University and hospital laboratories ask us for one upright research microscope that serves both fluorescence and differential interference contrast (DIC), besides ordinary bright field. Today we cannot offer them one.

1. Volume: 400 a year. Works cost at most €9,000 with optics; all tooling together at most €80,000.
2. We machine, cut gears, cut and fold sheet, and assemble. Regular suppliers mould, forge, extrude, cast, print, stamp, wind springs, paint, plate, grind glass and populate circuit boards.
3. Bright field, DIC on at least two objectives, and fluorescence with at least five filter sets (25 mm filters), changed without tools.
4. Objectives: M25 x 0.75, thread at most 5 mm long, 60 mm from shoulder to specimen. At least five places. We supply 4x, 10x, 20x and 40x.
5. Slides: 76 x 26 x 1 mm with a 0.17 mm cover glass. Scan at least 65 x 40 mm, both directions from one hand position.
6. Focus stroke at least 20 mm; fine focus no coarser than 0.12 mm a turn. The stage must not sink with 10 N on it. Running it to its upper stop must not press any objective hard onto the slide.
7. Eyepieces of 30 mm diameter, eye spacing 55 to 70 mm, viewing angle adjustable by at least 15 degrees. A C-mount camera up to 90 mm across must fit beside normal viewing.
8. Fluorescence lamp: the HBO 103W/2 100 W mercury arc (bases 7.5 and 9 mm) on its own separate supply, which shuts off when an interlock pair opens. No direct arc light may escape.
9. Transmitted light: dimmable, with a smooth white spectrum, from 100 to 240 V mains.
10. At most 350 mm wide, 750 mm deep and 700 mm high; at most 22 kg; stable on a 10 degree slope.
11. Rooms of 5 to 40 °C. The stage is wiped with 70% ethanol. A drink spilt on the rear top must not reach mains parts.

---

The fine focus and the 10 N stage load shape the mechanics; five filter sets and a hot arc shape the top. I start with what moves.

In an infinity light path either the stage or the upper half can focus. The upper half carries lamphouse, head and perhaps a camera, so its weight changes with the customer's equipment. The stage's load changes only by 10 N. The stage moves, and the condenser rides with it.

The specimen hangs 184 mm in front of the guide's mounting face. A plain dovetail needs running play, and 0.01 mm over a 74 mm slide shows as 0.01 × 184 / 74 = 0.025 mm at the specimen, a fifth of the permitted fine turn. I buy a ball rail slide with a 74 mm block.

**A fine drive that fits inside a knob**

A 20-tooth pinion of module 0.5 moves the rack π × 10 = 31.4 mm a turn. Fine focus at 0.12 mm needs a further 262 : 1. Three equal stages need 6.4 : 1 each: 18 teeth into 115, which at module 0.3 puts the wheels' rims 37.5 mm from the axis. That knob would be over 75 mm across. Four stages of 18 into 76 reach 25.8 mm and fit a 61 mm coarse knob. They give 31.4 × (18/76)⁴ = 0.099 mm a turn, so fifty marks on the fine knob read 2 µm each.

The train sits on a plate that turns with the coarse knob, so coarse and fine motions simply add. A wave washer, squeezed by an adjustable ring, brakes the plate. If the moving parts weigh about 4 kg, the washer must hold (40 + 10) N × 5 mm = 250 N mm. I plan for about 430 N mm at the knob. That friction also protects the gears when the fine knob is turned against a stop: the plate slips. The last mesh then carries 430 / 11.4 = 38 N over 3.6 mm of face, or 38 / (3.6 × 0.3 × 0.31) = about 113 MPa. That pair is 42CrMo4 steel. Upstream the force drops to 9 N and less, so the three planet wheels can be brass.

**One hand under the stage**

Two knobs hang on one axis at the right, a shaft inside a tube. The shaft's pinion moves the top plate fore and aft. The sideways rack lies at the rear, its pinion 102.5 mm from the knobs. Gears across that gap would need a chain of idlers, so a toothed belt does it, with a small bearing in a slot to tighten it. Stage plates are milled 6061, anodised against slides and ethanol. The slide holder is laser-cut stainless.

**Objectives that must miss the slide holder**

The holder's finger cap, with its screw, stands 10.7 mm above the stage, while the 40x works 0.7 mm above the slide. On an upright spindle the idle objectives would sweep into it. I lean the nosepiece's axis 15 degrees, so the working objective hangs plumb and the opposite one lifts its tip about 24 mm clear of the slide. With the stage fully forward, the 40x can still brush the cap's screw as it swings past, and strike the finger's knob, which stands 8.2 mm high. That stays open: before release knob, cap and screw must become lower. The chromed brass disc has six seats and turns on a bought crossed roller bearing. A ball in a leaf spring's hole clicks it home.

The stage can rise 1 mm above focus. With 2 mm, the rigid 20x, which works at 2.1 mm, would touch a 0.17 mm cover glass with the last 0.07 mm. The 40x still meets the glass with 1 + 0.17 − 0.7 = 0.47 mm to go, so its lens cell is sprung and gives way 2.5 mm, at an estimated 4 N.

For DIC, a turning polariser under a fixed quarter-wave plate sets the bias. Prisms sit in the condenser's turret and in three sliders above the 10x, 20x and 40x, and the analyser slides into the arm.

**Five filter sets in a housing 154 mm wide**

Five 28 mm cubes on a straight slide would sweep 9 × 28 = 252 mm and stick out at both sides. A turret 145 mm across stays inside and has six places. Five hold cubes. Every cube puts a dichroic mirror and a barrier filter in the light, which would spoil bright field and DIC, so the sixth place stays open for them. The cubes are cut from one extruded aluminium profile, since 5 × 400 = 2,000 a year carry a simple extrusion die.

The arc's lamphouse is cast in two halves. Its louvres lean across the rays and its seam steps by 1.5 mm. Pulling out the lamp socket opens the interlock switch. For transmitted light I take a 12 V, 100 W halogen bulb: its spectrum is smooth, where a white LED's has a blue peak and a dip. It draws 100 / 12 = 8.3 A, so the dimmer board needs wide tracks. The bulb lies in a bright cast hood inside a vented guard.

**A head that tilts without losing the image**

When the eyepieces tilt, the mirror must turn half as far. The mirror's pivot and a pin on the tilting shell lie on one circle of 16 mm radius round the tilt axis, and an angle at the rim is half the angle at the centre. A slotted rocker does this without gears. For the camera, a rod slides a splitter cube into the light. Pulled out, a plain glass block of equal length takes its place and keeps the focus.

**What 400 a year will pay for**

Dies for base, arm and tower would, by my estimate, use up the tooling money, so these are sand-cast A356, with 5 mm side walls in base and tower, machined on joint faces, seats and holes. The thinner shells of illuminator, head and lamphouse are investment cast. Tools are spent on the plastic covers and knobs. The drip tray and the head's dust shield are printed in nylon and need none. Barrels and rings are turned, shafts turned or ground from bar. Lenses, prisms, bearings, lamps, mains supply and standard screws are bought.

Assembly starts at the tower: rail, then stage and condenser as one unit. The base follows with its focus drive, then the bottom plate with its optics, the arm with the nosepiece, the rear cover and lamp. The illuminator, its lid with turret and cubes, head, eyepieces and lamphouse go on last.

**Check against the brief**

- Volume: met by processes suited to 400 a year. Works cost and tooling: not costed; a priced list of parts and tools, with the wax dies for the investment castings, has to come before release. Sand casting, printed parts and the shared cube profile serve them.
- Contrast methods: met. Fluorescence has five sets of 25 mm filters, changed by turning the turret by hand. DIC has two condenser prisms and three objective sliders. Bright field and DIC use the turret's open place, with no dichroic mirror or barrier filter in the light.
- Objectives: met, six places, 60 mm, thread 4.8 mm.
- Scan: met, 76 × 50 mm from one pair of knobs. The holder's corner takes the 76 × 26 mm slide.
- Focus stroke: met at 25 mm with the condenser at working height. With the condenser racked fully down, its key pin lands on the field lens mount after 6.5 mm of stage descent. That leaves 7.5 mm of stroke, a miss in that position. Either the stand grows by 12.5 mm, or the buyer agrees to raise the condenser first; his answer isn't in yet.
- Fine focus: met, 0.099 mm a turn. Holding 10 N: to be tested.
- Upper stop: met. The 40x gives way, and the rigid 20x clears the glass by 2.1 − 1 − 0.17 = 0.93 mm, enough even if the arm sits 0.3 mm low on its M6 bolts in 6.6 mm holes.
- Eyepieces: met, 30 mm; spacing 90.5 × sin(45 ± 11.5°) = 50 to 75 mm; tilt 20 degrees.
- Camera: met. The port's axis is 55 mm above the lid, so 110 mm across is free.
- Arc lamp: bases and interlock met; escaping light to be tested, also with the turret's open place in the light.
- Transmitted light and mains: spectrum and mains range are met by the bulb and the bought supply. Dimming is missed: the dimmer board's circuit still has to be designed, so that it carries 8.3 A, follows the knob and the preset switch, and stays cool on 100 × 50 mm. The model has only the bare board.
- Size: met at about 303 mm wide, 680 mm deep to the rear adjusting knob, and 621 mm high with the head tilted fully up.
- Mass: missed, about 24.8 kg against 22. The thick sand-cast walls are the price of avoiding dies. Before release 24.8 − 22 = 2.8 kg must come out: a weight list of all parts has to show where, beginning with base, tower and arm, and thinner walls there may cost stiffness and foundry scrap. This change is not in the model yet: it still weighs about 24.8 kg.
- Slope, room temperature range and ethanol: to be tested.
- Spill: a tray under the rear grille drains out at the back, away from the inlet. To be tested.

One more trade-off: the stage and fine knobs are bonded to ground shafts, which runs true but makes them slow to replace. And the coarse knob, forced against a stop, puts the hand's torque straight through the small gears; how much they stand is to be tested, and if it is too little, their faces must be wider.

design.py (build123d, millimetres) builds the pieces and their assembly, and ends with product, the parts list, where each made piece names the folder of its shop programs. Part 1 of 4:

FILE: design.py
"""Upright fluorescence and DIC research microscope. The optical axis is x = y = 0."""
from math import acos, atan2, cos, degrees, hypot, pi, radians, sin, sqrt, tan

from build123d import *


X, Y, Z = Vector(1, 0, 0), Vector(0, 1, 0), Vector(0, 0, 1)
ADD, CUT, KEEP = Mode.ADD, Mode.SUBTRACT, Mode.INTERSECT
ARC = "arc"
COARSE = {2: 0.4, 3: 0.5, 4: 0.7, 5: 0.8, 6: 1}
DRAFT = tan(radians(1))
DOVETAIL = tan(radians(30))
SIX, TICK = range(0, 360, 60), 0.15
FELT, FELT_SEAT, ANALYSER_FELT = 4.2, 3.5, (20, 12.7)  # friction plugs, squeezed by about a sixth

# Stand
FOOT, FLOOR, DECK, COVER_TOP = 3, 5, 84, 90
HALF, BACK, REAR, REAR_DEPTH = 69, 200, 276, 13
BAND_FRONT, BAND_LOW, BAND_HIGH = 149, 154, 225
TOWER_TOP, ARM_TOP, ARM_UNDER = 342, 345, 322
BEAM = 42  # height of the transmitted light's path
FEET = [(x * s, y) for x, y in ((46, -48), (122, 260)) for s in (-1, 1)]
PLATE_SCREWS = [(x, y) for x in (-60, 60) for y in (-42, 112)]
TOWER_FOOT_SCREWS = [(-100, 250), (100, 250)]
BASE_BOLTS = [(x, z) for x in (-56, 56) for z in (25, 135)]
ARM_BOLTS = [(x, z) for x in (-56, 56) for z in (238, 325)]
REAR_SCREWS = [(x, z) for x in (-128, 128) for z in (16, 334)]
COVER_SCREWS = [(-40, 20), (40, 20)]
BAND_SCREWS = [(-42, 188), (42, 188)]
NOSE_SCREWS = [(-19, 24), (19, 24), (0, 40)]
EPI_BOLTS = [(x, y) for x in (-24, 24) for y in (100, 155)]
WING_GROOVES = [z + 9 * k for z in (22, 303) for k in range(3)]
TOOL_CAP, DIMMER, PLUG = (100, 239), (-21, 41), (159, 73)
BUTTON, PILOT = (-7, 79), (10, 79)
IRIS_PIN, IRIS_SWING = 15, 80
FIELD_IRIS, THUMBWHEEL_X, THUMBWHEEL_TEETH, IRIS_TEETH = 28, 52, 38, 66
BRACKET_SCREWS = [(0, 48), (40, 48)]
MIRROR_SCREWS = [(-8, 0), (8, 0)]
LEVERS, LEVER_PIVOT, LEVER_SWING, LEVER_STOP = (144, 158, 172), (58, 36), 26, 12
COMB_SCREWS = [(52, 146), (52, 170)]
BOARD, BOARD_HOLES = (55, 170), [(x, y) for x in (-45, 45) for y in (-20, 20)]
BOARD_SIZE, BOARD_PLUGS = (100, 50, 1.6), {"supply": (-24, -19), "lamp": (4, -19), "knob": (-23, 19), "preset": (-7, 19), "pilot": (14, 19)}
SUPPLY, SUPPLY_SCREWS = (-56, 210), [(-56, 171), (-56, 249)]
INLET, EARTH, LAMP_SOCKET, LEAD_HOLE = (-100, 70), (-70, 110), (130, 80), (-34, 24)
HOOD_SCREWS, HOOD_GAP = [(-47, BEAM), (47, BEAM)], 4
GUARD_HALF, GUARD_DEPTH, GUARD_POSTS, GLAND = 62, 90, [(-51, 40), (51, 40)], (-18, 75)
TOWER_EARTH, TRAY_SCREWS, SPOUT = (-56, 110), [(-80, 321), (80, 321)], (110, 311.5)

# Focus: 31.4 mm a coarse turn, 0.099 mm a fine turn through four stages of 76 : 18
FOCUS_Y, FOCUS_Z, FOCUS_DOWN, FOCUS_UP = 60, 80, 24, 1  # 1 up keeps the rigid 20x off the cover glass
MODULE, PINION_TEETH = 0.5, 20
PINION_R = MODULE * PINION_TEETH / 2
FEED = radians(PINION_R)  # mm of rack for each degree
FINE_MODULE, FINE_PINION, FINE_WHEEL = 0.3, 18, 76
PLANET_R, PLANET_ANGLES = FINE_MODULE * (FINE_PINION + FINE_WHEEL) / 2, (0, 60, 120)
GEAR_PLATE, GEAR_LEVELS = 96, (7.1, 3.6, 0.1)
TUBE_FLAT, PLATE_SCREW, RING_SCREW = 2.8, -4, 75
RACK_LENGTH, RACK_HOLES = 90, [(-4.5, -30), (-4.5, 30)]
RACK_X, RACK_Z = -20, 113
GUIDE_Y, GUIDE_Z, GUIDE_LENGTH = BACK - 16, 121, 74
RAIL_SCREWS = [(x, z) for x in (-11.5, 11.5) for z in (76, 196)]
GUIDE_SCREWS = [(x, GUIDE_Z + z) for x in (-22.5, 22.5) for z in (-17.5, 17.5)]
FOCUS_STOPS = [(26, GUIDE_Z - GUIDE_LENGTH / 2 - FOCUS_DOWN - 2), (26, GUIDE_Z + GUIDE_LENGTH / 2 + FOCUS_UP + 2)]

# Stage, from its top face
STAGE_TOP, TRAVEL_X, TRAVEL_Y = 208, 38, 25
STAGE_LEFT, STAGE_RIGHT, STAGE_FRONT, STAGE_REAR = -94, 147, -69, 92
TOP_UNDER, LOWER_UNDER, DRIVE_PLATE = -12, -21, -32
WAY_LEFT, WAY_RIGHT, WAY_PLAY, GIB_Y, GIB_HOLES = -82, 135, 0.04, 11.5, (-66, -22, 22, 66)
GIB_SCREWS = [(x, GIB_Y + y) for x in (WAY_LEFT - 6, WAY_RIGHT + 6) for y in GIB_HOLES]
STAGE_KNOB, X_PINION, Y_RACK_Y, Y_STOP = (128, 46), (50, 112.5), 30.5, (-47, 0)
STAGE_SCREWS = [(x, y) for x in (-32, 32) for y in (-26, 50)]
BELT_SIDE, BELT_DENT = degrees(atan2(X_PINION[1] - STAGE_KNOB[1], X_PINION[0] - STAGE_KNOB[0])) - 90, 4
X_RAIL_Z, X_BLOCK, X_RAIL_SCREWS = -8.5, 31, (-60, -30, 30, 60)
X_BLOCK_SCREWS = [(x, X_RAIL_Z + z) for x in (-6.5, 6.5) for z in (-6, 6)]
X_STOPS = [(s * (TRAVEL_X + X_BLOCK / 2 + 1), -3) for s in (-1, 1)]
HOLDER_SCREWS, VERNIER_SCREWS = [(-12, 104), (28, 104)], [(122, -29), (122, -20)]
FINGER_PIVOT, FINGER_KNOB, FINGER_SWING, FINGER_COIL = (-45, 62), (-13, -15), 20, 4.8

# Condenser, from its seat
CONDENSER_SEAT, CONDENSER_PINION_Z, CONDENSER_DOWN, CONDENSER_UP = 156, 148, 20, 1  # racked down, it passes out under the stage
CONDENSER_R, CONDENSER_BALL, CENTRING_ANGLES = 40, 10.55, (-35, -145)
APERTURE_SWING = 2 * degrees(atan2(IRIS_PIN * sin(radians(IRIS_SWING / 2)), CONDENSER_R - IRIS_PIN * cos(radians(IRIS_SWING / 2))))
KEY_PIN = (11, 31)  # its top keys the condenser; its foot lands on the field mount 1.5 before the carrier could meet the polariser
WAY_Y, WAY_SCREWS, WAY_STOP = 64, (140, 170), 114
CARRIER_PLAY, PLAY_SCREWS = 0.1, [(60.5, -17), (60.5, 18)]  # set screws take up the dovetail's play
MOUNT_NECK, MOUNT_CONE, MOUNT_SCREW, MOUNT_ENTRY = 40, 6, -4.5, 3
MOUNT_TIP = MOUNT_NECK / 2 + (MOUNT_CONE - 9 - MOUNT_SCREW + 1.7) * DOVETAIL  # where a 4 mm tip meets its flank
BALL_LIFT = sqrt(2**2 - 1.5**2)  # a 4 mm ball in a 3 mm seat
BALL_SPRING, RETURN_SPRING = (0.5, 3.9, 8), (0.7, 7.5, 7)  # wire, outside, fitted length
DRAG_SPRING, BALANCE_SPRING = (0.45, 4.2, GEAR_LEVELS[0]), (1.1, 9, 70)
PLUNGER_SPRING, NOSE_SPRING = (0.7, 3.9, 12), (1, 16.2, 16)

# Nosepiece: M25 x 0.75 objectives, 60 mm from shoulder to the top of a 1 mm slide
NOSE_TILT, NOSE_R, NOSE_DETENT, PARFOCAL = 15, 34, 44, 60
SHOULDER = STAGE_TOP + 1 + PARFOCAL
OBJECTIVES = {4: (-60, 17.1), 10: (0, 16), 20: (60, 2.1), 40: (120, 0.7)}  # power: place, working distance
LENS_PLAY, CELL_SEAT, CELL_RING, CELL_TRAVEL = 0.03, -48, -6, 2.5
CLICK_ARM, CLICK_BEND, CLICK_ROOT, CLICK_BLADE, CLICK_SCREWS = 24, 2, 20.13, 0.5, [(5, 0), (12, 0)]

# Illuminator, from its light path
EPI, EPI_FLOOR, EPI_RIM, EPI_TOP = 378, -26, 26, 39
EPI_HALF, DUCT_HALF, EPI_SEAM, EPI_REAR = 77, 66, -59, 286
CUBE_R, CUBE_DETENT, CUBE_SCREW = 45, 60, 28.5
LID_SCREWS, BRIDGE_SCREWS = [(x, y) for x in (-39, 39) for y in (86, 205)], [(-42, -53), (42, -53)]
FRONT_SCREWS = [(-60, -95), (60, -95)]
SHUTTER_R, SHUTTER_ANGLE, SHUTTER_SWING = 52, -81, 26
STOP_SLIDERS, ND_SLIDERS, ND_TRAVEL, ANALYSER_TRAVEL = (138, 179), (228, 243, 258), 24, 26
STOP_TRAVEL = 2 * IRIS_PIN * sin(radians(IRIS_SWING / 2))
STOP_IRIS, STOP_SCREW = 6.1, 15  # each iris lies before its slider, between two centring screws
# Koehler light: the rear f 45 lens images the arc on the aperture iris, the middle f 45 and the front f 85 image that iris
# in the objective's pupil, and the field iris lies in the front lens's focus
RELAY_LENSES = (41, 141, 214)
ND_FELT, COLLAR_PIN = -27, 20.5

# Head, from its seat; the binocular from the tilting housing's face
HEAD_PIVOT, HEAD_TILT, TILT_DOWN, TILT_UP, HEAD_FACE = (41, 88.5), 13, 3, 17, 75
RAY_RISE, PRISM_FOLD = 30, 20  # a twice-reflecting prism sends the light up to the pivot
LINK_R, LINK_PIVOT = 16, (RAY_RISE - HEAD_TILT) / 2
LINK_PIN = LINK_PIVOT + 90  # pin and mirror pivot on one circle halve the tilt
CHEEK, BALANCE_X, SLEDGE_GUIDE = 37.8, 20, (-15, 12)
HEAD_SCREW, ROD_Z, ROD_TRAVEL = (60, 22), 18, 24
SLEDGE_FLOOR, SLEDGE_END, SLEDGE_FELTS, SPLITTER = 8, -36, (15, 1, -13), 18
PRISM_FOOT, PRISM_BACK, SEAT_UNDER, SEAT_SCREWS = 29, -PRISM_FOLD * cos(radians(RAY_RISE)), 26.5, [(-12, -26), (12, -26)]
PORT_Z, PORT_WALL, PORT_LENS = 55, 38, 14.6  # room for a camera 100 across
SHELL_SEAM, SHIELD_R, SHIELD_SCREWS = 0.1, 69.5, [(-7, 48), (7, 48)]
DIOPTRE = 3  # 5 dioptres each way
FACE_SCREWS = [(x, z) for z in (24, -24) for x in (-27, 27)]
EYE, EYE_SWING, KNUCKLE, PRISM_FRONT, PRISM_FACE, SWING_PIN = 32, 11.5, 62, 102, 110, 20
PRISM_SCREWS = [(55, -33), (38, -54.5)]

# Arc lamphouse, from the arc
ARC_Y, HOUSE_FRONT, HOUSE_REAR, HOUSE_HALF, HOUSE_LAP = 383, -58, 54, 50, 1.5
HOUSE_SCREWS = [(y, z * s) for y, z in ((-51, 29), (47, 38)) for s in (-1, 1)]
FINS, VENT = range(-45, 46, 5), 40.5
SOCKET_FACE, SOCKET_SCREW, LIFT_SCREW = 77, 66, 66
SOCKET_EARTH, INTERLOCK, INTERLOCK_SCREWS = (17, 0), (35.7, 1.5), [(57.5, -5.75), (57.5, 3.75)]
CATHODE, ANODE = 7.5, 9  # lamp bases SFa7.5-2 and SFa9-2
SOCKET_LID_SCREWS = [(-20.5, 25), (20.5, 25), (0, -36.5)]
COLLECTOR_Y, COLLECTOR_THROW, LAMP_CLAMP = -50, 2.5, 39
MIRROR_SCREW_Y, MIRROR_ANGLES = 72, (45, -45)


def at(point, z=Z, x=None):
    return Location(Plane(point, x_dir=x, z_dir=z))


def polar(r, angle, centre=(0, 0)):
    return centre[0] + r * cos(radians(angle)), centre[1] + r * sin(radians(angle))


def across(axis, level):
    """The sketch plane across an axis: (y, z) across X, (x, z) across Y, (x, y) across Z."""
    return Plane.YZ.offset(level) if axis.X else Plane.XZ.offset(-level) if axis.Y else Plane.XY.offset(level)


def on(axis, level, *points):
    return [across(axis, level).from_local_coords(tuple(p)) for p in points]


def mirrored(*points):
    """A right half outline and its mirror image."""
    return [*points, *[(-u, *rest) for u, *rest in points[::-1] if u]]


def outline(*points):
    """A face through (u, v); (u, v, r) rounds the corner, (u, v, ARC) lies on an arc."""
    spots, edges = [Vector(p[:2]) for p in points], []
    for k, p in enumerate(points):
        after = (k + 1) % len(points)
        if ARC in p:
            edges.append(Edge.make_three_point_arc(spots[k - 1], spots[k], spots[after]))
        elif ARC not in points[after]:
            edges.append(Edge.make_line(spots[k], spots[after]))
    face = Face(Wire(edges))
    for p, spot in zip(points, spots):
        if p[2:] and p[2] not in (0, ARC):
            face = face.fillet_2d(p[2], [face.vertices().sort_by_distance(spot)[0]])
    return face


def disc(d, centre=(0, 0)):
    return Pos(*centre) * Face(Wire.make_circle(d / 2))


def rect(u0, u1, v0, v1, r=0):
    return outline((u0, v0, r), (u1, v0, r), (u1, v1, r), (u0, v1, r))


def slot(a, b, width):
    way, r = degrees(atan2(b[1] - a[1], b[0] - a[0])), width / 2
    return outline(polar(r, way - 90, b), (*polar(r, way, b), ARC), polar(r, way + 90, b),
                   polar(r, way + 90, a), (*polar(-r, way, a), ARC), polar(r, way - 90, a))


def arc_slot(r, start, end, width):
    mid, w = (start + end) / 2, width / 2
    return outline(polar(r + w, start), (*polar(r + w, mid), ARC), polar(r + w, end), (*polar(w, end + 90, polar(r, end)), ARC),
                   polar(r - w, end), (*polar(r - w, mid), ARC), polar(r - w, start), (*polar(w, start - 90, polar(r, start)), ARC))


def prism(axis, a, b, *faces, mode=ADD, taper=0):
    """Extrudes sketch faces along an axis from a to b."""
    way = axis * (1 if b > a else -1)
    faces = [across(axis, a) * f for f in faces]
    extrude([f if f.normal_at().dot(way) > 0 else -f for f in faces], abs(b - a), taper=taper, mode=mode)


def pocket(axis, a, b, *faces):
    """A cut that is milled from a down to its floor at b."""
    prism(axis, a, b, *faces, mode=CUT)


def block(x0, x1, y0, y1, z0, z1, mode=ADD, r=0):
    prism(Z, z0, z1, rect(x0, x1, y0, y1, r), mode=mode)


def profile(start, *steps, bore=()):
    """The (r, z) outline of steps (d, to z) or cones (d, d, to z) from z = start; outer corners and mouths are chamfered."""
    def side(rows):
        points, z = [], start
        for *d, end in rows:
            points += [p for p in ((d[0] / 2, z), (d[-1] / 2, end)) if p not in points]
            z = end
        return points
    ring = [Vector(p) for p in side(steps) + side(bore or [(0, steps[-1][-1])])[::-1]]
    points, hidden = [], [Vector(p) for p in side(bore)[1:-1]]
    for a, b, c in zip(ring[-1:] + ring, ring, ring[1:] + ring):
        u, v = b - a, c - b
        edge = min(0.3, u.length / 3, v.length / 3)
        square = b.X and b not in hidden and u.normalized().cross(v.normalized()).Z > 0.999
        points += [b - u.normalized() * edge, b + v.normalized() * edge] if square else [b]
    return [(p.X, p.Y) for p in points]


def turned(start, *steps, bore=()):
    revolve(Plane.XZ * outline(*profile(start, *steps, bore=bore)), Axis.Z)


def hole(d, depth, along, places, kind="drill", pitch=0):
    """Holes that are drilled, sunk, dovetailed, reamed, bored, flat-bottomed or tapped; a tap's pilot goes three pitches further."""
    sizes = [(d, depth), (d - pitch, depth + 3 * pitch)] if pitch else [(d, depth)]
    for size, length in sizes:
        add([Solid.make_cylinder(size / 2, length, Plane(p, z_dir=along)) for p in places], mode=CUT)
    if kind == "sunk":
        add([Solid.make_cone(d, d / 2, d / 2, Plane(p, z_dir=along)) for p in places], mode=CUT)
    if kind == "dovetail":
        add([Solid.make_cone(d / 2 + MOUNT_CONE * DOVETAIL, d / 2, MOUNT_CONE, Plane(p, z_dir=along)) for p in places], mode=CUT)


def dowelled(d, depth, along, places):
    hole(round(d - min(0.03, d / 100), 2), depth, along, places, "ream")


def tapped(d, depth, along, places, pitch=None):
    hole(d, depth, along, places, "tap", pitch or COARSE[d])


def ticks(z, lines):
    """Engraved 90 degree strokes."""
    vee = outline((0, -TICK), (TICK + 0.05, 0.05), (-TICK - 0.05, 0.05))
    ways = [(Vector(*a, z), Vector(b) - Vector(a)) for a, b in lines]
    add([Solid.extrude(at(a, way, Z.cross(way)) * vee, way) for a, way in ways], mode=CUT)


def teeth(module, count, a, b):
    """Cuts 20 degree involute teeth from z = a to b, with a tooth on +x and a backlash of a tenth of the module."""
    pitch = module * count / 2
    base, root, tip = pitch * cos(radians(20)), pitch - 1.25 * module, pitch + 1.1 * module
    involute = lambda r: degrees(tan(t := acos(min(base / r, 1))) - t)
    flank = lambda r, side: polar(r, side * (degrees((pi / 2 + 0.1) / count) + involute(r) - involute(pitch)))
    bulge = lambda side: [(*flank(pitch, side), ARC)] if count < 50 else []
    gap = outline(flank(root, -1), *bulge(-1), flank(tip, -1), (tip + module, 0), flank(tip, 1), *bulge(1), flank(root, 1))
    prism(Z, a, b, *[Rot(Z=(k + 0.5) * 360 / count) * gap for k in range(count)], mode=CUT)


def round_piece(start, *steps, bore=()):
    with BuildPart() as p:
        turned(start, *steps, bore=bore)
    return p.part


def flat_piece(thickness, face, *openings):
    with BuildPart() as p:
        prism(Z, 0, thickness, face)
        if openings:
            prism(Z, 0, thickness, *openings, mode=CUT)
    return p.part


def knob(d, height, flutes, flute_d, bore=0, hub=0, wall=2.5, through=False):
    """A moulded cup with its closed end on z = 0, fluted outside, with a hub that is pressed on a knurl or bonded to a ground shaft."""
    r = d / 2 - height * tan(radians(1.5))
    turned(0, (2 * r - 1.6, 2 * r, 0.8), (2 * r, d, height))
    groove = Pos(r + 0.25 * flute_d, 0, -1) * Rot(Y=1.5) * Solid.make_cylinder(flute_d / 2, height + 2)
    add([Rot(Z=360 * (k + 0.5) / flutes) * groove for k in range(flutes)], mode=CUT)
    if d > 18 and bore:
        prism(Z, height, wall, disc(d - 2 * wall - 0.5), taper=1.5, mode=CUT)
        prism(Z, wall, hub, disc(round(bore) + 5), taper=1)
    if bore:
        prism(Z, hub, 0 if through else 2, disc(round(bore) - 0.6), taper=1, mode=CUT)
        hole(bore, hub if through else hub - 2 - round(bore) / 3, -Z, [(0, 0, hub)], "ream")


CAP_SEAT = Pos(0, REAR, TOWER_TOP) * Rot(X=1) * Pos(TOOL_CAP[0], TOOL_CAP[1] - REAR)
STAGE = Pos(0, 0, STAGE_TOP)
CONDENSER = Pos(0, 0, CONDENSER_SEAT)
CONDENSER_DISC = CONDENSER * Pos(0, -CONDENSER_R)
LEFT_AXLE, RIGHT_AXLE = at((0, FOCUS_Y, FOCUS_Z), -X, Y), at((0, FOCUS_Y, FOCUS_Z), X, Y)
GEARS = LEFT_AXLE * Pos(0, 0, GEAR_PLATE)
PLANETS = [polar(PLANET_R, a) for a in PLANET_ANGLES]
FOCUS_RACK = at((RACK_X, FOCUS_Y + PINION_R, RACK_Z), -X, -Y)
Y_RACK = at((STAGE_KNOB[0] - PINION_R, Y_RACK_Y, LOWER_UNDER), -Z, X)
X_RACK = at((X_PINION[0], X_PINION[1] - PINION_R, -17), -Z, Y)
NOSE = Pos(0, 0, SHOULDER) * Rot(X=NOSE_TILT) * Pos(0, NOSE_R)
SEATS = {a: Rot(Z=a) * Pos(0, -NOSE_R) * Rot(X=-NOSE_TILT) for a in range(-120, 240, 60)}
GRIP_SCREWS = [polar(24, a) for a in (0, 120, 240)]
CLICK = Pos(NOSE_DETENT, 0) * Rot(Z=115) * Pos(CLICK_ARM, 0)
ILLUMINATOR = Pos(0, 0, EPI)
TURRET = ILLUMINATOR * Pos(0, -CUBE_R)
HEAD = Pos(0, 0, EPI + EPI_TOP)
TILT = HEAD * Pos(0, *HEAD_PIVOT) * Rot(X=-HEAD_TILT)
MIRROR_PIVOT = polar(LINK_R, LINK_PIVOT, HEAD_PIVOT)
BINOCULAR = TILT * Pos(0, -HEAD_FACE) * Rot(X=90)
LAMPHOUSE = Pos(0, ARC_Y, EPI)


def spot(frame, *point):
    return (frame * Pos(*point)).position


def rack_holes(rack, z=0):
    return [spot(rack, *p, z) for p in RACK_HOLES]


# ---- Stand

def base_form(inset=0, top=BAND_LOW):
    """The base's drafted sides and leaning, bowed front."""
    def plan(z):
        half, rise = HALF + 1 - inset - (z - FLOOR) * DRAFT, z - FLOOR
        return Pos(0, 0, z) * outline(*mirrored((0, inset - 83 + 0.17 * rise, ARC), (half, inset - 63 + 0.13 * rise, 14 - inset), (half, BACK + 9)))
    return Solid.make_loft([plan(z).outer_wire() for z in (FLOOR, top)], ruled=True)


def base_body():
    with BuildPart() as p:
        add(base_form(top=BAND_LOW + 10))
        prism(X, -80, 80, outline((-99, DECK), (88, DECK, 10), (166, 176), (-99, 176)), mode=CUT)
        rim = [e for e in p.edges() if DECK - 0.1 < e.bounding_box().min.Z < BAND_LOW and e.center().Y < BAND_FRONT]
        fillet([e for e in rim if abs(e.center().X) > 1 or e.center().Y < 0], 4)
        block(-80, 80, 0, 220, BAND_LOW, 180, CUT)
        prism(Z, DECK - 6, 91, *[rect(s * 46, s * 68, FOCUS_Y - 12, FOCUS_Y + 12, 3) for s in (-1, 1)], taper=2)
    return p.part


def base_room():
    """The cored inside, the bay for the stage bracket and the notch for the cover's apron"""
    with BuildPart() as p:
        add(base_form(5))
        prism(X, -80, 80, outline((-99, 0), (188, 0), (188, 149, 4), (150, 149), (91, DECK - 6, 10), (-99, DECK - 6)), mode=KEEP)
        prism(Z, 0, DECK, *[slot((x, y), (x * 1.2, y), 12) for x, y in PLATE_SCREWS], mode=CUT)
        for s in (-1, 1):
            prism(X, s * 48, s * 80, slot((FOCUS_Y, FOCUS_Z), (FOCUS_Y, 99), 24), mode=CUT)
        prism(Z, FLOOR, 170, outline(*mirrored((32, 46, 4), (32, 80, 3), (48, 80, 4), (48, 220))))
        block(40, 61, 137, BAND_FRONT, 135, 170, r=3)  # clears the stage drive when it is fully down and back
        block(-57.9, 57.9, -95, -48.4, 61.1, 99)
    return p.part


def make_base():
    with BuildPart() as p:
        add(base_body())
        add(base_room(), mode=CUT)
        block(-80, 80, BACK, 220, 0, 180, CUT)
        pocket(X, HALF + 1, 68, rect(3, 31, 13, 69, 4.5), rect(131, 186, 10, 86, 6))  # control panels
        pocket(X, -HALF - 1, -68, rect(DIMMER[0] - 16, DIMMER[0] + 16, 22, 68, 8))
        pocket(X, 68, 63, rect(10, 26, 20, 64, 3.5), *[slot((y, 15), (y, 53), 7) for y in LEVERS])
        hole(50, 1, -Z, [(0, 0, DECK)], "flat")
        for s in (-1, 1):
            pocket(X, s * HALF, s * 66, slot((FOCUS_Y, FOCUS_Z), (FOCUS_Y, 92), 28))
        hole(14, 132, X, [(-66, FOCUS_Y, FOCUS_Z)], "ream")
        hole(10, 6, -X, on(X, 68, PLUG))
        tapped(7, 5, X, on(X, -68, DIMMER), 0.75)
        tapped(33, 6, -Z, [(0, 0, DECK - 1)], 1)
        tapped(3, 7, -Z, on(Z, DECK, *COVER_SCREWS))
        tapped(4, 9, Z, on(Z, FLOOR, *PLATE_SCREWS))
        tapped(6, 13, -Y, on(Y, BACK, *BASE_BOLTS))
    return p.part


def tower_plan(inset=0, rear=REAR):
    return outline(*mirrored((HALF - inset / 4, BACK + inset), (110 - inset / 2, 221 + inset * 0.85, ARC),
                             (148.5 - inset, 253 + inset / 2, 20 - inset), (149.5 - inset, rear)))


def tower_body():
    with BuildPart() as p:
        prism(Z, FLOOR, TOWER_TOP + 1, tower_plan())
        split(bisect_by=Plane((0, REAR, TOWER_TOP), z_dir=(0, DRAFT, -1)))
        fillet([e for e in p.faces().sort_by(Axis.Z)[-1].edges() if BACK + 1 < e.center().Y < REAR - 1], 3)
        with BuildPart(mode=CUT):
            prism(Y, BACK, REAR - 4, *[slot((s * 100, z), (s * 160, z), 6) for s in (-1, 1) for z in WING_GROOVES])
            prism(Z, 0, TOWER_TOP, Pos(0, 1.5) * tower_plan(), mode=CUT)
    return p.part


def tower_room():
    with BuildPart() as p:
        prism(Z, FLOOR + 7, TOWER_TOP - 6, tower_plan(5, REAR + 1))
        block(-150, 150, BACK, BACK + 8, 0, TOWER_TOP, CUT)
        prism(Y, BACK, REAR + 1, *[slot((x, z), (x, z + (9 if z > 99 else -9)), 12) for x, z in REAR_SCREWS], mode=CUT)
        block(-66, 66, 250, REAR + 9, TOWER_TOP - 9, TOWER_TOP + 2, r=5)  # vent
    return p.part


def make_tower():
    with BuildPart() as p:
        add(tower_body())
        add(tower_room(), mode=CUT)
        hole(6.6, 9, Y, on(Y, BACK, *BASE_BOLTS, *ARM_BOLTS))
        hole(12, 9, Y, on(Y, BACK, LEAD_HOLE))
        dowelled(4, 9, Y, on(Y, BACK, *FOCUS_STOPS))
        tapped(4, 9, Y, on(Y, BACK, *RAIL_SCREWS, *BAND_SCREWS, TOWER_EARTH))
        tapped(30, 9, Y, [(0, BACK, BEAM)], 1)
        tapped(4, 8, Z, on(Z, FLOOR, *TOWER_FOOT_SCREWS))
        tapped(4, 12, -Y, on(Y, REAR, *REAR_SCREWS))
        hole(20, 7, -Plane(CAP_SEAT).z_dir, [CAP_SEAT.position], "ream")
    return p.part


def make_tool_cap():
    with BuildPart() as p:
        turned(-6, (20.1, 0), (32, 1), (32, 27, 2), bore=[(16, 0), (0, 2)])
        pocket(Z, 2, 1, rect(-1.1, 1.1, -18, 18))
    return p.part


def arm_body(stock=0):
    with BuildPart() as p:
        section = outline(*mirrored((HALF - 1, BAND_HIGH), (HALF - 1, 340, 5), (48, 342.5), (45, 351)))
        prism(Y, BACK + 2, -34, section, taper=1)
        prism(Z, 200, 360, outline(*mirrored((29, -30, 6), (31, 52), (HALF + 5, 86), (HALF + 5, BACK + 9))), mode=KEEP)
        under = [(76, ARM_UNDER - 2 * stock), (-31, ARM_UNDER - stock)]
        prism(X, -80, 80, outline((-31, 200), (BAND_FRONT + 19, 200), (93, 312, 14), (76, 315), *under), mode=CUT)
    return p.part


def arm_room():
    with BuildPart() as p:
        prism(X, -61, 61, outline((BACK + 2, 231), (154, 231, 4), (95, 322, 4), (95, 334, 4), (BACK + 2, 334)))
        prism(Y, 90, BACK + 2, *[rect(x * 0.87, x * 1.3, z - 7 - 9 * (z < 300), z + 7 + 9 * (z > 300), 5) for x, z in ARM_BOLTS], mode=CUT)
    return p.part


def make_arm():
    """Arm, nosepiece and illuminator are lined up in their clearance holes before the bolts are tightened."""
    with BuildPart() as p:
        add(arm_body())
        add(arm_room(), mode=CUT)
        block(-80, 80, -40, BACK, 200, ARM_TOP, KEEP)
        pocket(Z, ARM_TOP, ARM_TOP - 3.2, rect(-40, 40, -15, 15))  # analyser slot
        hole(4.1, FELT_SEAT, -Z, on(Z, ARM_TOP - 3.2, ANALYSER_FELT))
        hole(22, ARM_TOP - ARM_UNDER, -Z, [(0, 0, ARM_TOP)])
        hole(4.5, ARM_TOP - ARM_UNDER, -Z, on(Z, ARM_TOP, *NOSE_SCREWS))
        hole(8, 15, -Z, on(Z, ARM_TOP, *NOSE_SCREWS), "flat")
        tapped(6, 12, -Z, on(Z, ARM_TOP, *EPI_BOLTS))
        tapped(6, 14, -Y, on(Y, BACK, *ARM_BOLTS))
    return p.part


def make_band():
    with BuildPart() as p:
        h, depth = HALF - 1, BACK - BAND_FRONT - 0.3
        prism(Z, BAND_LOW + 0.9, BAND_HIGH - 0.9, outline(*mirrored((h, 0, 4), (h, depth), (h - 1, depth), (h - 1, 1, 3))))
        prism(Y, 0, 1, *[disc(4.5, c) for c in BAND_SCREWS], mode=CUT)
    return p.part


def make_band_post():
    with BuildPart() as p:
        length = BACK - BAND_FRONT - 1
        turned(-7, (4, -1.5), (3, 0), (10, length))
        tapped(4, 9, -Z, [(0, 0, length)])
    return p.part


def make_bottom_plate():
    plan = outline(*mirrored((0, -81, ARC), (68, -61.5, 12), (68, BACK + 2), (110, 224), (146, 255, 18), (146, REAR, 3)))
    return flat_piece(FLOOR - FOOT, plan, *[disc(4.5, c) for c in PLATE_SCREWS + TOWER_FOOT_SCREWS + MIRROR_SCREWS + COMB_SCREWS + BRACKET_SCREWS])


def make_rear_cover():
    """A 1.5 mm tray whose top flange is the vent grille."""
    with BuildPart() as p:
        t, d, top = 1.5, REAR_DEPTH, TOWER_TOP + 1
        prism(Z, FLOOR + 1, top - 3, outline(*mirrored((149.5, d + t, 2 * t), (149.5, 0.2), (148, 0.2), (148, d, t))))
        prism(X, -145, 145, outline((d, top - 3), (d + t, top - 3), (d + t, top + t, 2 * t), (1, top + t), (1, top), (d, top, t)))
        prism(Z, top, top + t, outline((116, 1), (-116, 1), (0, -53, ARC)))
        prism(Z, top, top + t, *[slot((x, 4), (x, -44 + x * x / 260), 4) for x in range(-95, 96, 10)], mode=CUT)
        board = [(BOARD[0] + x, BOARD[1] + z) for x, z in BOARD_HOLES]
        prism(Y, d, d + t, disc(40, (0, BEAM)), disc(16.2, LAMP_SOCKET), Pos(*INLET) * rect(-14.1, 14.1, -24.1, 24.1),
              *[disc(4.5, c) for c in (*REAR_SCREWS, EARTH)], *[disc(3.4, c) for c in SUPPLY_SCREWS + TRAY_SCREWS],
              *[disc(4.5, (x, BEAM + z)) for x, z in GUARD_POSTS], disc(15, SPOUT),
              *[slot((x, 25), (x, 60), 4) for x in range(66, 115, 8)], mode=CUT)
        hole(4.2, t, -Y, on(Y, d + t, *board, *HOOD_SCREWS))  # for self-clinching standoffs
    return p.part


def make_drip_tray():
    """Catches what falls through the grille and leads it out at the back, away from the mains"""
    with BuildPart() as p:
        back = REAR + REAR_DEPTH
        section = lambda i: outline((i - 120, 310 + i), (120 - i, 304 + i), (120 - i, 326), (i - 120, 326))
        prism(Y, 244, back, section(0))
        prism(Y, 246, back - 2, section(2), mode=CUT)
        prism(Y, back - 14, back, *[disc(8, c) for c in TRAY_SCREWS])
        prism(Y, back - 12.5, back, *[disc(2.3, c) for c in TRAY_SCREWS], mode=CUT)
        prism(Y, back, back + 10, disc(14, SPOUT))
        prism(Y, back - 2, back + 10, disc(10, SPOUT), mode=CUT)
    return p.part


def cover_form(inset=0):
    with BuildPart() as p:
        i, top = inset, COVER_TOP - inset
        plan = lambda j, lean: outline(*mirrored((0, j + lean - 74.5, ARC), (57 - j, j + lean - 63, 5 - i), (57 - j, 13 + j / 2),
                                                 (66 - j, 28 + j / 2), (66 - j, 79 - j))).outer_wire()
        add(Solid.make_loft([Pos(0, 0, 62) * plan(i, 0), Pos(0, 0, 99) * plan(i + 0.7, 5)], ruled=True))
        prism(X, -70, 70, outline((-80, top), (37, top), (45, top + 4.5), (90, top + 4.5), (90, 100), (-80, 100)), mode=CUT)
        if not inset:
            fillet([e for e in p.edges() if abs(e.center().Z - top) < 0.01 and e.center().Y < 25], 1.5)
    return p.part


def cover_room():
    with BuildPart() as p:
        add(cover_form(2.5))
        prism(Z, COVER_TOP, 69, rect(-31, 31, -90, -63.5), taper=1, mode=CUT)
    return p.part


def cover_skirt():
    """What is cut away over the deck and the focus bosses."""
    with BuildPart() as p:
        prism(X, -99, 99, outline((-50.5, 60), (-49.3, DECK), (46.5, DECK), (47, 91.5), (73, 91.5), (73.5, DECK), (110, DECK), (110, 60)))
    return p.part


def make_base_cover():
    with BuildPart() as p:
        add(cover_form())
        add(cover_room(), mode=CUT)
        add(cover_skirt(), mode=CUT)
        prism(Z, DECK, COVER_TOP - 1, *[disc(7, c) for c in COVER_SCREWS], taper=-2)
        prism(Z, DECK, COVER_TOP, disc(49), *[disc(3.4, c) for c in COVER_SCREWS], mode=CUT)
        prism(Z, DECK - 1, 99, outline((-28.5, 61.5), (-14, 61.5), (-14, 50), (14, 50), (14, 90), (-28.5, 90)), taper=3, mode=CUT)
        prism(Y, -66, -76, rect(-28, 28, 71.5, 86, 4), taper=-3, mode=CUT)
        prism(Y, -67, -60, Pos(*BUTTON) * rect(-4.5, 4.5, -4.5, 4.5), disc(3, PILOT), mode=CUT)
    return p.part


def make_field_mount():
    with BuildPart() as p:
        turned(-6, (33, -2), (31.5, 0), (48, 7.2), (70, 15), (43.9, 18), (40, 21.6), (43.9, 25), bore=[(28, 17), (30.1, 25)])
        hole(4.1, FELT_SEAT, -Z, [(0, 27.5, 15)])
    return p.part


def make_polariser_ring():
    with BuildPart() as p:
        turned(0, (60, 18), bore=[(44, 10.5), (30, 15), (36.1, 18)])
        hole(1, 3, Z, [(*polar(30.2, a), 0) for a in range(-95, -14, 5)], "flat")  # scale
        tapped(3, 8.5, -X, [(30, 0, 5)])
    return p.part


def make_mirror_block():
    with BuildPart() as p:
        middle = BEAM - FLOOR - 2 * sqrt(2)
        prism(X, -15, 15, outline((-10, 0), (10, 0), (10, middle - 10), (-10, middle + 10)))
        tapped(4, 9, Z, on(Z, 0, *MIRROR_SCREWS))
    return p.part


def make_iris_bracket():
    with BuildPart() as p:
        y, z = FIELD_IRIS, BEAM - FLOOR
        prism(X, -20, 58, outline((y, 0, 8), (y + 28, 0), (y + 28, 4), (y + 4, 4, 4), (y + 4, z + 20), (y, z + 20)))
        prism(Y, y, y + 4, disc(24, (0, z)), mode=CUT)
        tapped(3, 4, Y, [(THUMBWHEEL_X, y, z)])
        tapped(4, 4, Z, on(Z, 0, *BRACKET_SCREWS))
    return p.part


def make_thumbwheel():
    with BuildPart() as p:
        turned(0.1, (10, 6), (THUMBWHEEL_TEETH + 2, 14), (10, 15.9))
        teeth(1, THUMBWHEEL_TEETH, 6, 14)
        hole(4.05, 15.8, -Z, [(0, 0, 15.9)], "ream")
    return p.part


def make_iris_gear():
    with BuildPart() as p:
        turned(0, (IRIS_TEETH + 2, 4), bore=[(24, 4)])
        teeth(1, IRIS_TEETH, 0, 4)
        hole(2.05, 4, -Z, [(IRIS_PIN, 0, 4)])
    return p.part


LEVER_EYE = polar(hypot(LEVER_PIVOT[0], BEAM - LEVER_PIVOT[1]), degrees(atan2(BEAM - LEVER_PIVOT[1], -LEVER_PIVOT[0])) - LEVER_SWING)


def make_filter_lever():
    with BuildPart() as p:
        prism(Z, 0, 4, outline((18.5, 11, 1), (-6, 15), (-19, 10, 3), (-19, -12, 3), (0, -7), (12, -17, 1), (13, -2)))
        prism(Z, 0, 4, slot((0, 0), LEVER_EYE, 10), disc(30, LEVER_EYE))
        prism(Z, 0, 4, disc(22, LEVER_EYE), arc_slot(LEVER_STOP, 180 - LEVER_SWING + 0.7, 179.3, 3.5), mode=CUT)
        hole(4.05, 4, -Z, [(0, 0, 4)], "ream")
    return p.part


def make_lever_comb():
    with BuildPart() as p:
        (x, z), y0, y1 = LEVER_PIVOT, LEVERS[0] - 5, LEVERS[-1] + 5
        block(43, 62, y0, y1, FLOOR, z + 5)
        prism(X, 43, 62, *[slot((y + 0.35, 16), (y + 0.35, z + 9), 4.7) for y in LEVERS], mode=CUT)
        dowelled(4, y1 - y0, Y, [(x, y0, z)])
        for y, way in ((y0, Y), (y1, -Y)):
            dowelled(3, (y1 - y0) / 2, way, [(x - LEVER_STOP, y, z)])
        tapped(4, 7.5, Z, on(Z, FLOOR, *COMB_SCREWS))
    return p.part


def make_collector_tube():
    return round_piece(-7, (30, -2), (28, 0), (38, 86), bore=[(25.1, -4), (23, 4), (28, 78), (30.1, 86)])


def make_lamp_hood():
    """The lamphouse's hot inner wall, left bright; it stands off the rear cover on ceramic spacers"""
    with BuildPart() as p:
        prism(Z, HOOD_GAP, 70, rect(-40, 40, -32, 45, 8))
        prism(Z, HOOD_GAP, HOOD_GAP + 4, slot(*[(x, 0) for x, _ in HOOD_SCREWS], 12))
        prism(Z, 0, 67, rect(-37, 37, -29, 42, 5), mode=CUT)
        prism(Z, 66, 70, *[slot((x, a), (x, b), 3) for x in range(-30, 31, 6) for a, b in ((-25, -16), (18, 38))], mode=CUT)
        hole(6, 3, -Y, [(x, 45, z) for x in range(-27, 28, 9) for z in range(16, 60, 9)])  # the hot air's way out
        hole(3.4, 4, Z, [(x, 0, HOOD_GAP) for x, _ in HOOD_SCREWS])
        hole(3.4, 3, -Z, [(x, 0, 70) for x in (-7, 7)])
        hole(7, 3, -Z, [(-25, 0, 70)])  # for the holder's glass-sleeved leads
    return p.part


def make_lamp_guard():
    """The outer wall, bright inside: a chimney 20 clear of the hood, with the cable in its cold inlet air"""
    with BuildPart() as p:
        t, w, d, low, high = 1.5, GUARD_HALF, GUARD_DEPTH, -38, 120
        channel = lambda a, b: outline((a, 0), (a, d + t, 2 * t), (b, d + t, 2 * t), (b, 0), (b - t, 0), (b - t, d, t), (a + t, d, t), (a + t, 0))
        prism(Y, low + 4, high - 4, channel(-w, w))
        prism(X, 4 - w, w - 4, channel(low, high))
        prism(Y, high - t, high, *[slot((x, 9), (x, 78), 5) for x in range(-48, 49, 8)], mode=CUT)
        prism(X, -w, w, *[slot((-27, z), (15, z), 5) for z in range(9, 58, 8)], mode=CUT)
        prism(Z, d, d + t, *[slot((x, -25), (x, 15), 5) for x in range(-48, 49, 8)], *[disc(4.5, c) for c in GUARD_POSTS], mode=CUT)
        prism(X, -w, 0, disc(12.2, GLAND), mode=CUT)
    return p.part


def make_dimmer_board():
    w, h, thickness = BOARD_SIZE
    return flat_piece(thickness, rect(-w / 2, w / 2, -h / 2, h / 2), *[disc(3.2, c) for c in BOARD_HOLES])


def make_small_knob():
    with BuildPart() as p:
        knob(26, 11, 24, 2, bore=5.94, hub=11)
    return p.part


# ---- Focus

def make_left_bush():
    return round_piece(28, (13, 46), (13.97, 66), (20, 81), bore=[(8, 81)])


def make_right_bush():
    return round_piece(46, (13.97, 66), (20, 71), bore=[(6, 71)])


def make_torque_ring():
    with BuildPart() as p:
        turned(70, (59, 79.5), (39.6, 81), bore=[(20, 81)])
        hole(3, 9.5, -Z, [(*polar(30.2, a), 79.5) for a in range(9, 360, 18)], "flat")
        hole(4, 11.5, Y, [(0, -29.5, 75)])  # for its lock screw
        tapped(3, 9, Y, [(0, -18, 75)])
    return p.part


def make_focus_pinion():
    with BuildPart() as p:
        turned(0.2, (11, 7.9), (7.97, 61.1), (7.47, 67.9), bore=[(6, 67.9)])
        teeth(MODULE, PINION_TEETH, 0.2, 7.9)
    return p.part


def make_coarse_tube():
    """Its two hubs are bonded on, and keyed by set screws that are only nipped into sunk flats"""
    with BuildPart() as p:
        turned(-78.9, (5.97, GEAR_PLATE), bore=[(3.1, GEAR_PLATE)])
        pocket(Y, 3, TUBE_FLAT, *[rect(-6, 6, z - 1.6, z + 1.6) for z in (-RING_SCREW, GEAR_PLATE + PLATE_SCREW)])
    return p.part


def make_fine_shaft():
    return round_piece(-86.8, (3, 127.5))


def make_gear_plate():
    with BuildPart() as p:
        turned(-15.5, (54, 0), bore=[(40, -8), (6, 0)])
        hole(3, 8, -Z, on(Z, 0, *PLANETS[:2]), "ream")
        hole(4, 8, -Z, on(Z, 0, PLANETS[2]), "ream")
        hole(4, 16, -Y, [(0, 27, PLATE_SCREW)])
        tapped(3, 9, -Y, [(0, 11, PLATE_SCREW)])
    return p.part


def make_planet(level):
    """A pinion on its arbor, with a seat for a wheel at the given level and a groove for an E-clip"""
    with BuildPart() as p:
        z = GEAR_LEVELS[level]
        turned(-9.8, (2.97, -8.7), (2.3, -8.05), (2.97, 0.05), *[(4, z - 3.5)] * (level == 0), (6, z - 0.5), (4, z), (3.05, z + 2.5))
        teeth(FINE_MODULE, FINE_PINION, z - 3.55, z - 0.5)
    return p.part


def make_last_planet():
    with BuildPart() as p:
        turned(-14.5, (6, -8.05), (3.97, 0.05), (3.05, 2.6))
        teeth(FINE_MODULE, FINE_PINION, -14.5, -8.05)
    return p.part


def fine_gear(count, bore):
    with BuildPart() as p:
        turned(0, (FINE_MODULE * (count + 2), 2.5), bore=[(bore, 2.5)])
        teeth(FINE_MODULE, count, 0, 2.5)
    return p.part


def make_fine_pinion():
    return fine_gear(FINE_PINION, 2.97)


def make_planet_wheel():
    return fine_gear(FINE_WHEEL, 3)


def make_last_wheel():
    with BuildPart() as p:
        turned(0, (FINE_MODULE * (FINE_WHEEL + 2), 4), (11, 6.8), bore=[(7.5, 6.8)])
        teeth(FINE_MODULE, FINE_WHEEL, 0, 4)
    return p.part


def make_coarse_knob():
    with BuildPart() as p:
        knob(61, 31, 20, 3)
        prism(Z, 15.5, 2.5, disc(53), taper=1, mode=CUT)
        prism(Z, 15.5, 31, disc(54), mode=CUT)
        prism(Z, 0, 2.5, disc(4), mode=CUT)
    return p.part


def make_fine_knob():
    with BuildPart() as p:
        knob(33, 19, 30, 1.5, bore=3.05, hub=12)
        turned(16, (32, 46, 17.5), (46, 19), bore=[(30, 19)])
        prism(Z, 15, 19, *[Rot(Z=7.2 * k) * rect(22.5 - (k % 5 == 0), 24, -0.25, 0.25) for k in range(50)], mode=CUT)  # 2 um a tick
    return p.part


def make_coarse_ring():
    with BuildPart() as p:
        turned(71, (58, 84), bore=[(6, 79), (48, 84)])
        hole(4, 13, -Z, [(*polar(30, a), 84) for a in range(9, 360, 18)], "flat")
        hole(4, 18, Y, [(0, -29, RING_SCREW)])
        tapped(3, 9, Y, [(0, -11, RING_SCREW)])
    return p.part


def make_fine_wheel():
    with BuildPart() as p:
        knob(57, 5.5, 72, 1.6, bore=3.05, hub=11, wall=3.2)
        with Locations((0, 0, -19)), PolarLocations(17, 6):
            Sphere(20.2, rotation=(0, 90, 0), mode=CUT)  # finger dimples
        prism(Z, 0, 0.6, disc(5), mode=CUT)
    return p.part


def make_rack():
    with BuildPart() as p:
        block(-7.5, MODULE, -RACK_LENGTH / 2, RACK_LENGTH / 2, 0, 4)
        half = lambda x: MODULE * (pi / 4 + 0.05) + x * tan(radians(20))
        gap = outline(*[(x * MODULE, s * half(x * MODULE)) for x, s in ((-1.25, -1), (1.1, -1), (1.1, 1), (-1.25, 1))])
        prism(Z, 0, 4, *[Pos(0, k * pi * MODULE) * gap for k in range(-28, 29)], mode=CUT)
        hole(3.4, 4, -Z, on(Z, 4, *RACK_HOLES))
    return p.part


def make_stage_bracket():
    with BuildPart() as p:
        top = STAGE_TOP + LOWER_UNDER
        block(-45, 45, 84, GUIDE_Y - 4, 120, 152, r=4)
        block(-30, 30, GUIDE_Y - 8, GUIDE_Y, 96, 152)
        block(RACK_X, -RACK_X, WAY_Y, 88, 120, top - 2)
        block(RACK_X, RACK_X + 8, 66, 76, 76, 120)
        block(-40, 40, -34, 66, top - 8, top, r=5)
        block(-40, 40, 60, 84, top - 8, top - 2, r=5)
        block(-40, 40, 89, GUIDE_Y - 8, 119, 147, CUT, r=3)
        prism(Z, top - 9, top, slot((0, 0), (0, -40), 48), mode=CUT)
        hole(4.5, 8, -Y, on(Y, GUIDE_Y, *GUIDE_SCREWS))
        hole(4.5, 8, -Z, on(Z, top, *STAGE_SCREWS))
        tapped(3, 8, X, rack_holes(FOCUS_RACK))
        tapped(3, 8, Y, [(0, WAY_Y, z) for z in WAY_SCREWS])
    return p.part

# ---- Stage

def make_top_plate():
    with BuildPart() as p:
        block(STAGE_LEFT, STAGE_RIGHT, STAGE_FRONT, STAGE_REAR, TOP_UNDER, 0, r=6)
        block(-20, 20, -47, 47, TOP_UNDER, -3, CUT, r=12)
        prism(Z, TOP_UNDER, -5, rect(28, 118, -58, 76, 9), rect(-66, -28, -TRAVEL_Y - 2, TRAVEL_Y + 2, 9), mode=CUT)
        prism(Z, -4, 0, slot((0, -27), (0, 27), 27), mode=CUT)
        pocket(Z, 0, -2, rect(141, 160, -80, 15, 3.5))
        ticks(0, [((140.5, y), (138 - 1.5 * (y % 5 == 0) - 1.5 * (y % 10 == 5), y)) for y in range(-55, 6)]
              + [((x, 91.5), (x, 89 - 1.5 * (x % 5 == 0) - 1.5 * (x % 10 == 0))) for x in range(40, 121)])
        tapped(3, 7, Z, on(Z, TOP_UNDER, *GIB_SCREWS))
        tapped(2, 5, -Y, [(x, STAGE_REAR, X_RAIL_Z) for x in X_RAIL_SCREWS])
        dowelled(2, 6, -Y, on(Y, STAGE_REAR, *X_STOPS))
    return p.part


def make_lower_plate():
    with BuildPart() as p:
        side = lambda x, s: [(x - s * (WAY_PLAY + max(drop, 1) * DOVETAIL), TOP_UNDER - drop) for drop in (TOP_UNDER - LOWER_UNDER, 1, 0)]
        prism(Y, STAGE_FRONT, 67, outline(*side(WAY_RIGHT, 1), *side(WAY_LEFT, -1)[::-1]))
        prism(Z, LOWER_UNDER, TOP_UNDER, disc(50), rect(50, 108, -50, 48, 9), mode=CUT)
        tapped(4, 9, Z, on(Z, LOWER_UNDER, *STAGE_SCREWS))
        tapped(3, 9, Z, rack_holes(Y_RACK) + on(Z, LOWER_UNDER, *VERNIER_SCREWS))
        dowelled(4, 9, Z, on(Z, LOWER_UNDER, Y_STOP))
    return p.part


def make_gib():
    """It is pushed up to the way in its clearance holes, and again when it has worn."""
    with BuildPart() as p:
        prism(Y, -77, 77, outline((0, 0), (11, 0), (11, -7), (-6 * DOVETAIL, -7), (-6 * DOVETAIL, -6)))
        hole(3.4, 7, -Z, [(6, y, 0) for y in GIB_HOLES])
    return p.part


def make_vernier():
    with BuildPart() as p:
        prism(Y, -34, -15, outline((117, LOWER_UNDER), (117, -25), (153, -25, 2), (153, 0.5, 2), (141.3, 0.5), (141.3, -1.7),
                                   (148.5, -1.7, 2.2), (148.5, LOWER_UNDER, 2.2)))
        ticks(0.5, [((141.8, -29.5 + 0.9 * k), (144.5 + 1.5 * (k % 5 == 0), -29.5 + 0.9 * k)) for k in range(11)])
        hole(3.4, 4, -Z, on(Z, LOWER_UNDER, *VERNIER_SCREWS))
    return p.part


def make_carriage():
    with BuildPart() as p:
        block(-20, 95, 100, 108, -17, 0.1)
        prism(Z, -1.7, 0.1, outline((-20, 100), (68, 100, 6.5), (68, STAGE_REAR + 0.3), (95, STAGE_REAR + 0.3), (95, 108), (-20, 108)))
        ticks(0.1, [((80 + 0.9 * k, 92.8), (80 + 0.9 * k, 95.5 + 1.5 * (k % 5 == 0))) for k in range(11)])
        hole(2.4, 8, -Y, on(Y, 108, *X_BLOCK_SCREWS))
        tapped(3, 7, -Z, on(Z, 0.1, *HOLDER_SCREWS))
        tapped(3, 7, Z, rack_holes(X_RACK))
    return p.part


def mid_belt(offset):
    return polar(offset, BELT_SIDE, [(a + b) / 2 for a, b in zip(STAGE_KNOB, X_PINION)])


IDLER = 12 - BELT_DENT


def make_drive_plate():
    with BuildPart() as p:
        prism(Z, -5, 0, rect(118, 146, 28, 83, 4), slot((STAGE_KNOB[0], 66), X_PINION, 16), disc(22, mid_belt(IDLER)))
        prism(Z, -5, 0, slot(mid_belt(IDLER - 3), mid_belt(IDLER + 3), 3.6), mode=CUT)  # the idler takes up 0.9 of belt
        hole(3.4, 5, -Z, on(Z, 0, *GIB_SCREWS[6:]))
        tapped(12, 5, -Z, on(Z, 0, STAGE_KNOB), 1)
        tapped(3, 5, -Z, on(Z, 0, X_PINION))
    return p.part


def make_spacer():
    return round_piece(0, (8, REAR_DEPTH), bore=[(4.2, REAR_DEPTH)])


def make_knob_sleeve():
    return round_piece(-5, (12, -1.5), (10.6, 0), (18, 3), (14, 36), bore=[(8, 36)])


def make_x_tube():
    return round_piece(-6.4, (7.97, 53), bore=[(5, 53)])


def make_y_shaft():
    return round_piece(0.5, (4.97, 104))


def make_y_pinion():
    with BuildPart() as p:
        turned(0.5, (11, 4.5), bore=[(4.93, 4.5)])
        teeth(MODULE, PINION_TEETH, 0.5, 4.5)
    return p.part


def make_x_pinion():
    with BuildPart() as p:
        turned(-0.9, (8, 0.1), (11, 4), (7.97, 14.9), bore=[(4, 14.9)])
        teeth(MODULE, PINION_TEETH, 0.1, 4)
    return p.part


def make_x_knob():
    with BuildPart() as p:
        knob(35, 34, 24, 2.5, bore=8, hub=12, through=True)
    return p.part


def make_y_knob():
    with BuildPart() as p:
        knob(33, 30, 24, 2.5, bore=5, hub=24)
    return p.part


def make_holder_plate():
    """Its corner takes one or two 76 x 26 slides."""
    plan = outline((56, -19, 4), (56, 35), (45, 46), (45, 72, 2), (35, 72), (35, 108, 3), (-19, 108, 3), (-19, 72), (-35, 72), (-35, 45),
                   (-31, 22, 1), (-25, 22, 1), (-20, 42, 3), (20, 42, 3), (25, 22, 1), (36, 22), (36, 26, 1), (43, 26, 1), (43, 18, 1), (40, 18), (40, -19, 4))
    notch = outline((0, 2), (18, 2), polar(18, -FINGER_SWING, polar(2, -90 - FINGER_SWING)), polar(2, -90 - FINGER_SWING))
    return flat_piece(1, plan, Pos(*FINGER_PIVOT) * notch, *[disc(3.4, c) for c in HOLDER_SCREWS])


def make_holder_bar():
    with BuildPart() as p:
        prism(Z, 0, 1.5, outline((0, 10), (-10, 0, ARC), (0, -10), (90, -10, 2), (90, 10, 2)))
        hole(6, 1.5, -Z, [(0, 0, 1.5)], "ream")
        hole(1, 1.5, -Z, [(FINGER_COIL, -1, 1.5)])
    return p.part


def make_finger():
    with BuildPart() as p:
        prism(Z, 0, 0.8, disc(18), rect(0, 16, -2, 2), slot((-5, -12), FINGER_KNOB, 8),
              outline((-7, 0), (-10, -45, ARC), (14, -94, 1), (25, -92.5, 1), (18, -85), (16, -72), (7, -58), (3, -22), (5, 0)))
        prism(Z, 0, 0.8, disc(4.7), disc(3.2, FINGER_KNOB), mode=CUT)
    return p.part


def make_finger_post():
    with BuildPart() as p:
        turned(0, (4.5, 0.8), (5.96, 7.3))
        tapped(3, 7.3, -Z, [(0, 0, 7.3)])
    return p.part


def make_finger_cap():
    with BuildPart() as p:
        turned(0, (17, 5.3), (17, 15, 6.3), bore=[(13, 4.8), (3.2, 6.3)])
        hole(1, 1.5, -Z, [(FINGER_COIL, 1, 6.3)])
    return p.part


def make_finger_knob():
    return round_piece(0, (3, 0.8), (5, 8))


def make_finger_spring():
    with BuildPart() as p:
        prism(Z, -1.6, 1.6, disc(2 * FINGER_COIL + 0.8))
        prism(Z, -1.6, 1.6, disc(2 * FINGER_COIL - 0.8), mode=CUT)
        for s in (-1, 1):
            prism(Z, s * 1.5, s * 3.6, disc(0.8, (FINGER_COIL, s)))
    return p.part


# ---- Condenser

def way_section(play=0):
    half = lambda depth: 8 + play + depth * DOVETAIL
    return outline(*mirrored((half(0), WAY_Y), (half(6 + 5 * play), WAY_Y - 6 - 5 * play)))


def make_condenser_way():
    with BuildPart() as p:
        prism(Z, WAY_STOP - 4, 178, way_section())
        hole(3.4, 6, Y, [(0, WAY_Y - 6, z) for z in WAY_SCREWS])
        hole(6, 2, Y, [(0, WAY_Y - 6, z) for z in WAY_SCREWS], "flat")
        dowelled(4, 6, Y, [(0, WAY_Y - 6, WAY_STOP)])
    return p.part
